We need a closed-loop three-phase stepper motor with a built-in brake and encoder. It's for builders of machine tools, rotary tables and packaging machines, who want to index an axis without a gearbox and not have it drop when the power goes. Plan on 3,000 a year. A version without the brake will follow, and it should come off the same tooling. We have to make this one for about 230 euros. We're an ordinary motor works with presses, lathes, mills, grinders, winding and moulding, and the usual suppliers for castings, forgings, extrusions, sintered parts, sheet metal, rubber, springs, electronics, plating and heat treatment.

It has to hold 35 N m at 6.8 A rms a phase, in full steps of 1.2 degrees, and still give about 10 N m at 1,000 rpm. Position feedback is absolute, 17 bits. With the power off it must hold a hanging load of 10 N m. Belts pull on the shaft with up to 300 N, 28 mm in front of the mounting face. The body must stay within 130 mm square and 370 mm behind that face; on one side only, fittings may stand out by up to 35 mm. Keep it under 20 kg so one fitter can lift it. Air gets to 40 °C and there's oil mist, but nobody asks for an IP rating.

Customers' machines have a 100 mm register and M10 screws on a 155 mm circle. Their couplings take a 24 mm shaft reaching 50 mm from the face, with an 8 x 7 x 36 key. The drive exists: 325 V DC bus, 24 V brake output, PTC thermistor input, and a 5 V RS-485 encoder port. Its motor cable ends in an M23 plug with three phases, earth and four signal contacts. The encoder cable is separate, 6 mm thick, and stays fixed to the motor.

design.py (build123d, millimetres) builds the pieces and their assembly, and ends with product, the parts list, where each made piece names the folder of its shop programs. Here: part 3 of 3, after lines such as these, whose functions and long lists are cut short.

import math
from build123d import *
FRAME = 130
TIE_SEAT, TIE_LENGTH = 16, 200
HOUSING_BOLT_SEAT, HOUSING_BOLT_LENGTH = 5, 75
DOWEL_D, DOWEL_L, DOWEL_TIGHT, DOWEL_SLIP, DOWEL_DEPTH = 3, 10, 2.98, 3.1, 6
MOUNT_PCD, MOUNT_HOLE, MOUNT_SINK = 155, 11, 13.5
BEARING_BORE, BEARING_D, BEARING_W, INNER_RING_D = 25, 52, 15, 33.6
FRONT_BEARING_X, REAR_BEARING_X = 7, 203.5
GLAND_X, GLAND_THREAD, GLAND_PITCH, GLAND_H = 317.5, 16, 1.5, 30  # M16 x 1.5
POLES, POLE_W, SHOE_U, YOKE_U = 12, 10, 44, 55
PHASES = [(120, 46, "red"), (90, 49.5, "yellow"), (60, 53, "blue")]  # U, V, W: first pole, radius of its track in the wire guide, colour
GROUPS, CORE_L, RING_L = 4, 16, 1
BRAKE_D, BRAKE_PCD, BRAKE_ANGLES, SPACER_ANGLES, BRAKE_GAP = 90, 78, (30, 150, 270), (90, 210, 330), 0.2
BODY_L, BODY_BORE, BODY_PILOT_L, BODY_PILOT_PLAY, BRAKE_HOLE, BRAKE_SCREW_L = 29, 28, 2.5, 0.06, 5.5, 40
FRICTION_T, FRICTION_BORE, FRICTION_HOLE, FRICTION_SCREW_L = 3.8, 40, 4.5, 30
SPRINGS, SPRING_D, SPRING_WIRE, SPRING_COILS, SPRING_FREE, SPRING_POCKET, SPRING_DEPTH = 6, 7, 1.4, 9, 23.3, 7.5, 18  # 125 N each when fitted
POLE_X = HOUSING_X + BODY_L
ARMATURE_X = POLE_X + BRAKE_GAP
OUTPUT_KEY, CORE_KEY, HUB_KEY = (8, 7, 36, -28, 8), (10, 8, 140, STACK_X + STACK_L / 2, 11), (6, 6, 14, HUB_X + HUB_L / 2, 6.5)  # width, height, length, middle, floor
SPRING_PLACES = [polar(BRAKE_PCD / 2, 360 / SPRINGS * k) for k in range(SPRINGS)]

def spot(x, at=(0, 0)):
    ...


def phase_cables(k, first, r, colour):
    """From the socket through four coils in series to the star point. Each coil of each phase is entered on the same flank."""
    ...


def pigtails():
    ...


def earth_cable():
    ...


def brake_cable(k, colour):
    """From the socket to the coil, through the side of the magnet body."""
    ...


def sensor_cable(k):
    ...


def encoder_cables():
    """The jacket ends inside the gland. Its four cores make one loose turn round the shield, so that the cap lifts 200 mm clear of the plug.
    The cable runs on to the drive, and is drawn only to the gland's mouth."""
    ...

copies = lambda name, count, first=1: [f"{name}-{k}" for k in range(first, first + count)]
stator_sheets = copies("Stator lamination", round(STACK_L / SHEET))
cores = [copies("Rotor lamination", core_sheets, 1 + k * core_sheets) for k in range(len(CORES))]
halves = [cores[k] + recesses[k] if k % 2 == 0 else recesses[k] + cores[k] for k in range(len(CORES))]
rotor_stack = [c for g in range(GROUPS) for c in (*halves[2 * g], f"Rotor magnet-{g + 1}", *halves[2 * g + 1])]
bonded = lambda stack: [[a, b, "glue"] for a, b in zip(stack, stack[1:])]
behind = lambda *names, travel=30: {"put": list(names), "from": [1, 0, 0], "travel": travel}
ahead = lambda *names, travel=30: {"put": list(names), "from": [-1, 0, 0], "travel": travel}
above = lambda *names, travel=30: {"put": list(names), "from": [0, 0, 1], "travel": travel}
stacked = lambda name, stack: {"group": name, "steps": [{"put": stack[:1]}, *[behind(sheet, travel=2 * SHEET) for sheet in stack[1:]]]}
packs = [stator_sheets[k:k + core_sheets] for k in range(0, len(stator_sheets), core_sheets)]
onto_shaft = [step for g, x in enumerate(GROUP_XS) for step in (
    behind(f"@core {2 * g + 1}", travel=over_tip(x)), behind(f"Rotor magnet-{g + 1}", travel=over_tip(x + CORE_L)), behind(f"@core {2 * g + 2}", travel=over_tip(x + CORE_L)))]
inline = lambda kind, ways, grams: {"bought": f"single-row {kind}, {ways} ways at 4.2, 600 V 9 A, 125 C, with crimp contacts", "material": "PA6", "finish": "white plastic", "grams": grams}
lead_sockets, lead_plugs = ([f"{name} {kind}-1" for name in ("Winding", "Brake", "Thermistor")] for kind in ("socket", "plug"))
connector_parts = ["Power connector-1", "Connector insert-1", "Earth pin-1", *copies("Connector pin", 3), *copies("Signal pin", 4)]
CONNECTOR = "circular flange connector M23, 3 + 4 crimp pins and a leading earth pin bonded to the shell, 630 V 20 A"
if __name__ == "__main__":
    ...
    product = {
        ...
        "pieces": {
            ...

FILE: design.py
            # All screws in metal are set with medium threadlocker, except those on toothed washers, which go in dry and carry the earth
            "Tie bolt": {"bought": f"motor tie bolt M6 x {TIE_LENGTH}, socket head, 8.8", "material": "bolt steel 23MnB4", "finish": "blackened steel",
                         "threads": [{"male": True, "d": 6, "pitch": 1, "from": [0, 0, 24 - TIE_LENGTH], "to": [0, 0, -TIE_LENGTH]}]},
            "Housing bolt": {"bought": f"ISO4762 M6x{HOUSING_BOLT_LENGTH}", "finish": "blackened steel"},
            "Brake screw": {"bought": f"ISO4762 M5x{BRAKE_SCREW_L}", "finish": "blackened steel"},
            "Plate screw": {"bought": f"ISO4762 M4x{FRICTION_SCREW_L}", "finish": "blackened steel"},
            "Holder screw": {"bought": "ISO7045 M3x5"},
            "Brake shim": {"bought": "shim ring DIN 988 4 x 8 x 0.2", "material": "spring steel", "finish": "steel"},
            "Cap screw": {"bought": "ISO4762 M3x10", "finish": "blackened steel"},
            "Cover screw": {"bought": "ISO7045 M3x10", "finish": "blackened steel"},
            "Connector screw": {"bought": "ISO4762 M3x20", "finish": "stainless steel"},
            "Encoder screw": {"bought": "ISO7045 M3x6"},
            "Board screw": {"bought": "TAPPING 2.2x6.5"},
            "Earth screw": {"bought": "ISO7045 M4x8"},
            "Earth washer": {"bought": "serrated lock washer DIN 6798 A 4.3", "material": "spring steel", "finish": "zinc steel"},
            "Toothed washer": {"bought": "serrated lock washer DIN 6798 A 3.2, captive on its screw", "material": "stainless spring steel 301", "finish": "stainless steel"},
            "Dowel": {"bought": f"ISO2338 {DOWEL_D}x{DOWEL_L}"},
            "Earth lug": {"bought": "earth ring terminal M4, 1.5 mm2, bent 90 degrees", "material": "copper", "finish": "tin"},
            "Star point crimp": {"bought": "closed-end crimp terminal 5.5 mm2, 600 V", "material": "PA6", "finish": "white plastic", "grams": 1.5},
            "Bell grommet": {"bought": "rubber grommet for a hole of 8", "material": "rubber NBR", "finish": "black rubber"},
            "Housing grommet": {"bought": "rubber grommet for a hole of 18", "material": "rubber NBR", "finish": "black rubber"},
            "Power connector": {"bought": CONNECTOR, "material": "zinc", "finish": "black paint", "grams": 24},  # its flange is bare underneath
            "Connector insert": {"bought": CONNECTOR, "material": "PA6-GF30 V0", "finish": "black plastic", "grams": 3},
            "Connector pin": {"bought": CONNECTOR, "material": "brass C360", "finish": "silver", "grams": 0.5},
            "Earth pin": {"bought": CONNECTOR, "material": "brass C360", "finish": "silver", "grams": 0.5},
            "Signal pin": {"bought": CONNECTOR, "material": "brass C360", "finish": "silver", "grams": 0.15},
            "Winding socket": inline("panel socket", 4, 3.5), "Winding plug": inline("plug, keyed and latched", 4, 2.5),
            "Brake socket": inline("panel socket", 2, 2), "Brake plug": inline("plug, keyed and latched", 2, 1.3),
            "Thermistor socket": inline("panel socket", 3, 2.5), "Thermistor plug": inline("plug, keyed and latched", 3, 1.6),
            "Encoder socket": {"bought": "socket JST SM04B-GHS-TB, four ways", "material": "PA6", "finish": "white plastic", "grams": 0.2},
            "Encoder plug": {"bought": "plug JST GHR-04V-S, keyed and latched", "material": "PA6", "finish": "white plastic", "grams": 0.2},
            "Cable gland": {"bought": "cable gland M16 x 1.5, polyamide, for 5 to 10 mm", "material": "PA6", "finish": "black plastic", "grams": 10,
                            "threads": [{"male": True, "d": GLAND_THREAD, "pitch": GLAND_PITCH, "from": [0, 0, 0], "to": [0, 0, -8]}]},
        },
        "bodies": {
            "housing": ["Sleeve-1"],
            "rotor": ["Shaft-1", "Output key-1", "Core key-1", "Hub key-1", *rotor_stack, *copies("Rotor bush", 2), *copies("Bearing inner ring", 2),
                      "Shaft collar-1", "Brake hub-1", "Hub circlip-1", "Friction disc-1", *copies("Friction lining", 2), "Magnet holder-1", "Encoder magnet-1"],  # the disc also floats along its hub
            "armature": ["Armature-1"],
        },
        "joins": [
            *bonded(stator_sheets),  # bonding resin, baked
            *[["Sleeve-1", sheet, "press"] for sheet in stator_sheets],  # shrunk on hot
            *[[part, pin, "press"] for part, pin in zip(("Sleeve-1", "Sleeve-1", "Brake housing-1", "Brake housing-1"), copies("Dowel", 4))],
            ["Insulator-1", stator_sheets[0], "glue"], ["Insulator-2", stator_sheets[-1], "glue"],  # impregnating varnish
            *[[f"Stator coil-{k + 1}", end, "glue"] for k in range(POLES) for end in copies("Insulator", 2)],  # wound over the crowns, and varnished
            *[[f"{part}-{k + 1}", f"Stator coil-{k + 1}", "glue"] for part in ("Slot liner", "Slot wedge") for k in range(POLES)],  # impregnating varnish
            *[["Wire guide-1", part, "glue"] for part in ("Insulator-2", "Star point crimp-1", "Thermistor-1")],  # bedded in resin, and varnished with the winding
            *bonded([c for half in halves[:1] for c in half]), *[j for g in range(1, GROUPS) for j in bonded(halves[2 * g - 1] + halves[2 * g])], *bonded(halves[-1]),
            *[[f"Rotor magnet-{g + 1}", sheet, "glue"] for g in range(GROUPS) for sheet in (cores[2 * g][-1], cores[2 * g + 1][0])],
            *[["Shaft-1", core[len(core) // 2], "glue"] for core in cores],
            *[["Shaft-1", part, "press"] for part in ("Output key-1", "Core key-1", "Hub key-1", "Shaft collar-1", "Brake hub-1", *copies("Rotor bush", 2), *copies("Bearing inner ring", 2))],
            ["Front flange-1", "Bearing outer ring-1", "press"], ["Front flange-1", "Shaft seal-1", "press"],
            ["Brake body-1", "Brake coil-1", "glue"],  # potted
            ["Shaft-1", "Magnet holder-1", "glue"], ["Magnet holder-1", "Encoder magnet-1", "glue"],
            *[["Friction disc-1", part, "glue"] for part in copies("Friction lining", 2)],  # bonded hot
            *[["Socket holder-1", socket, "snap"] for socket in lead_sockets],
            *[[socket, plug, "press"] for socket, plug in zip(lead_sockets, lead_plugs)],  # each plug is held by its latch
            ["Encoder board-1", "Encoder socket-1", "solder"], ["Encoder socket-1", "Encoder plug-1", "press"],  # the plug is held by its latch
        ],
        "joints": [
            {"name": "brake release", "type": "slide", "on": "housing", "moves": "armature", "at": spot(ARMATURE_X), "axis": [-1, 0, 0], "range": [0, BRAKE_GAP]},
            {"name": "shaft", "type": "hinge", "on": "housing", "moves": "rotor", "at": spot(FRONT_BEARING_X + BEARING_W / 2), "axis": [1, 0, 0], "after": {"brake release": BRAKE_GAP}},
        ],
        "stops": [
            {"joint": "brake release", "at": 0, "between": ["Armature-1", "Friction lining-1"]},
            {"joint": "brake release", "at": BRAKE_GAP, "between": ["Armature-1", "Brake body-1"]},
        ],
        "springs": [{"copy": f"Brake spring-{k + 1}", "from": ["housing", spot(POLE_X - SPRING_DEPTH, at)], "to": ["armature", spot(ARMATURE_X, at)]} for k, at in enumerate(SPRING_PLACES)],
        # A stepper has no overload: 35 N m is its holding torque, which falls to about 10 at this speed
        # The brake is a holding brake of 15.9 N m, for a load of up to 10 N m that hangs on the shaft with the power off
        "drives": [{"joint": "shaft", "by": ["Stator coil-1", "Rotor magnet-1"], "rated": 35, "peak": 35, "speed": 6000, "brake": True}],
        "tools": [{"on": "Shaft-1", "at": spot(OUTPUT_KEY[3]), "payload_kg": 30}],
        # Supply rails, all from the separate drive, which has the fuses and the current limit, and whose stop circuit cuts the first two:
        #   325 V DC bus, 6.8 A rms a phase: connector pins U, V, W, 1 mm2 leads, winding plug, four coils in series a phase (0.88 ohm), all twelve wound the same way, star point on the wire guide
        #   24 V DC, 1.1 A: two signal pins, 0.35 mm2 leads, brake plug, brake coil; the suppressor sits at the drive's brake output
        #   Thermistor input of the drive, which at 120 C must set the brake and then cut the phases: two signal pins, thermistor plug, thermistor
        #   5 V DC, 0.1 A, with the RS-485 pair: shielded four-core cable, gland, service loop, plug, encoder board, which makes its own 3.3 V
        #   Protective earth: leading pin and shell, 1 mm2 lead, winding plug, lug with its own screw on the rear bell; bare joint faces bond housings and block, toothed washers the junction cover
        "cables": [*pigtails(), *[lead for k, phase in enumerate(PHASES) for lead in phase_cables(k, *phase)], earth_cable(),
                   brake_cable(0, "white"), brake_cable(1, "brown"), sensor_cable(0), sensor_cable(2), *encoder_cables()],
        "order": [
            *[stacked(f"pack {k + 1}", pack) for k, pack in enumerate(packs)], *[stacked(f"core {k + 1}", half) for k, half in enumerate(halves)],
            {"group": "stator", "steps": [
                {"put": ["@pack 1"]}, *[behind(f"@pack {k + 1}", travel=2) for k in range(1, len(packs))],
                ahead("Insulator-1", travel=5), behind("Insulator-2", travel=5), behind(*copies("Slot liner", POLES), travel=160),
                {"put": copies("Stator coil", POLES), "in_place": "wound"}, behind(*copies("Slot wedge", POLES), travel=170),
                behind("Wire guide-1", travel=10), behind("Thermistor-1"), behind("Star point crimp-1", travel=10)]},
            {"group": "rotor", "steps": [
                {"put": ["Shaft-1"]}, ahead("Rotor bush-1", travel=100), above("Core key-1"), *onto_shaft,
                behind("Rotor bush-2", travel=135), behind("Bearing inner ring-2", "Bearing outer ring-2", travel=120), above("Hub key-1")]},
            {"group": "flange", "steps": [
                {"put": ["Front flange-1"]}, behind("Bearing inner ring-1", "Bearing outer ring-1"), behind("Bore circlip-1"), behind("Flange O-ring-1")]},
            {"group": "bell", "steps": [{"put": ["Rear bell-1"]}, ahead("Wave spring-1"), ahead("Sleeve O-ring-1"), behind("Housing O-ring-1"), behind(*copies("Bell grommet", 2))]},
            {"group": "disc", "steps": [{"put": ["Friction disc-1"]}, ahead("Friction lining-1"), behind("Friction lining-2")]},
            # The brake is built lying on its back, with the disc centred on a dummy hub, and is tested before it is fitted
            {"group": "brake", "steps": [
                {"put": ["Brake body-1"]}, behind("Brake coil-1"), behind(*copies("Brake spring", SPRINGS)), behind(*copies("Brake shim", 3)), behind(*copies("Brake sleeve", 3)),
                behind("Armature-1"), behind("@disc"), behind("Friction plate-1"), behind(*copies("Plate screw", 3), travel=35)]},
            {"group": "holder", "steps": [{"put": ["Socket holder-1"]}, ahead(*lead_sockets, travel=10)]},
            {"group": "connector", "steps": [{"put": connector_parts}]},
            {"group": "block", "steps": [{"put": ["Connector block-1"]}, {"put": ["Block O-ring-1"], "from": [0, 0, -1], "travel": 5}, above("Block O-ring-2", travel=5)]},
            # The connector's leads are crimped on the bench, and fed down into the open housing
            {"group": "wired housing", "steps": [
                {"put": ["Brake housing-1"]}, ahead("Dowel-3"), behind("Dowel-4"), above("Housing grommet-1"), above("@block"), above("@connector"),
                above(*copies("Toothed washer", 4)), above(*copies("Connector screw", 4))]},
            {"group": "plate", "steps": [{"put": ["End plate-1"]}, ahead("Housing O-ring-2"), behind("Cap O-ring-1")]},
            {"group": "board", "steps": [{"put": ["Encoder board-1"]}, ahead("Encoder socket-1")]},
            # The cable is clamped in its gland first; the cap hangs aside on the service loop while plug and shield go on
            {"group": "cap", "steps": [{"put": ["Encoder cap-1"]}, above("Cable gland-1")]},
            {"put": ["Sleeve-1"]}, behind("@stator", travel=180), ahead("Dowel-1"), behind("Dowel-2"),
            ahead("@flange"), behind("@rotor", travel=260),
            ahead("Shaft collar-1", travel=65), ahead("Shaft seal-1", travel=60), above("Output key-1"),
            behind("@bell", travel=130), behind(*copies("Tie bolt", 4), travel=220),
            above("Cover gasket-1"), above("Junction cover-1"), above(*copies("Toothed washer", 4, 5)), above(*copies("Cover screw", 4)),
            behind("Earth lug-1"), behind("Earth washer-1"), behind("Earth screw-1"),
            behind("@brake", travel=95), behind(*copies("Brake screw", 3), travel=60), behind("Brake hub-1", travel=60), behind("Hub circlip-1", travel=45),
            behind("@holder"), behind(*copies("Holder screw", 2)),
            behind("@wired housing", travel=95), behind(*lead_plugs), behind("@plate", travel=45), behind(*copies("Housing bolt", 4), travel=95),
            behind("Magnet holder-1"), behind("Encoder magnet-1"), behind("Encoder bracket-1"), behind(*copies("Encoder screw", 2)),
            behind("@board"), behind(*copies("Board screw", 2)), above("Encoder plug-1"), behind("Encoder shield-1"), behind(*copies("Encoder screw", 4, 3), travel=40),
            behind("@cap", travel=40), behind(*copies("Cap screw", 4), travel=45),
        ],
        "show": [
            {"move": {"brake release": BRAKE_GAP}, "seconds": 0.4},
            {"move": {"shaft": 90}, "seconds": 0.8}, {"move": {"shaft": 180}, "seconds": 0.8},
            {"move": {"shaft": 900}, "seconds": 2, "steady": True}, {"move": {"shaft": 720}, "seconds": 1.4},
            {"move": {"brake release": 0}, "seconds": 0.4},
        ],
        "spec": {
            "grams": 16870, "size": [None, FRAME, None], "volts": 325,  # the phases' bus; the brake's 24 V and the encoder's 5 V are supplies of their own
            "mates": [["Front flange-1", f"PCD {MOUNT_PCD}"]],
            "loads": [{"joint": "shaft", "newton_metres": 35}, {"on": "Shaft-1", "newtons": 300, "way": [0, 0, -1], "at": spot(OUTPUT_KEY[3])}],
        },
    }
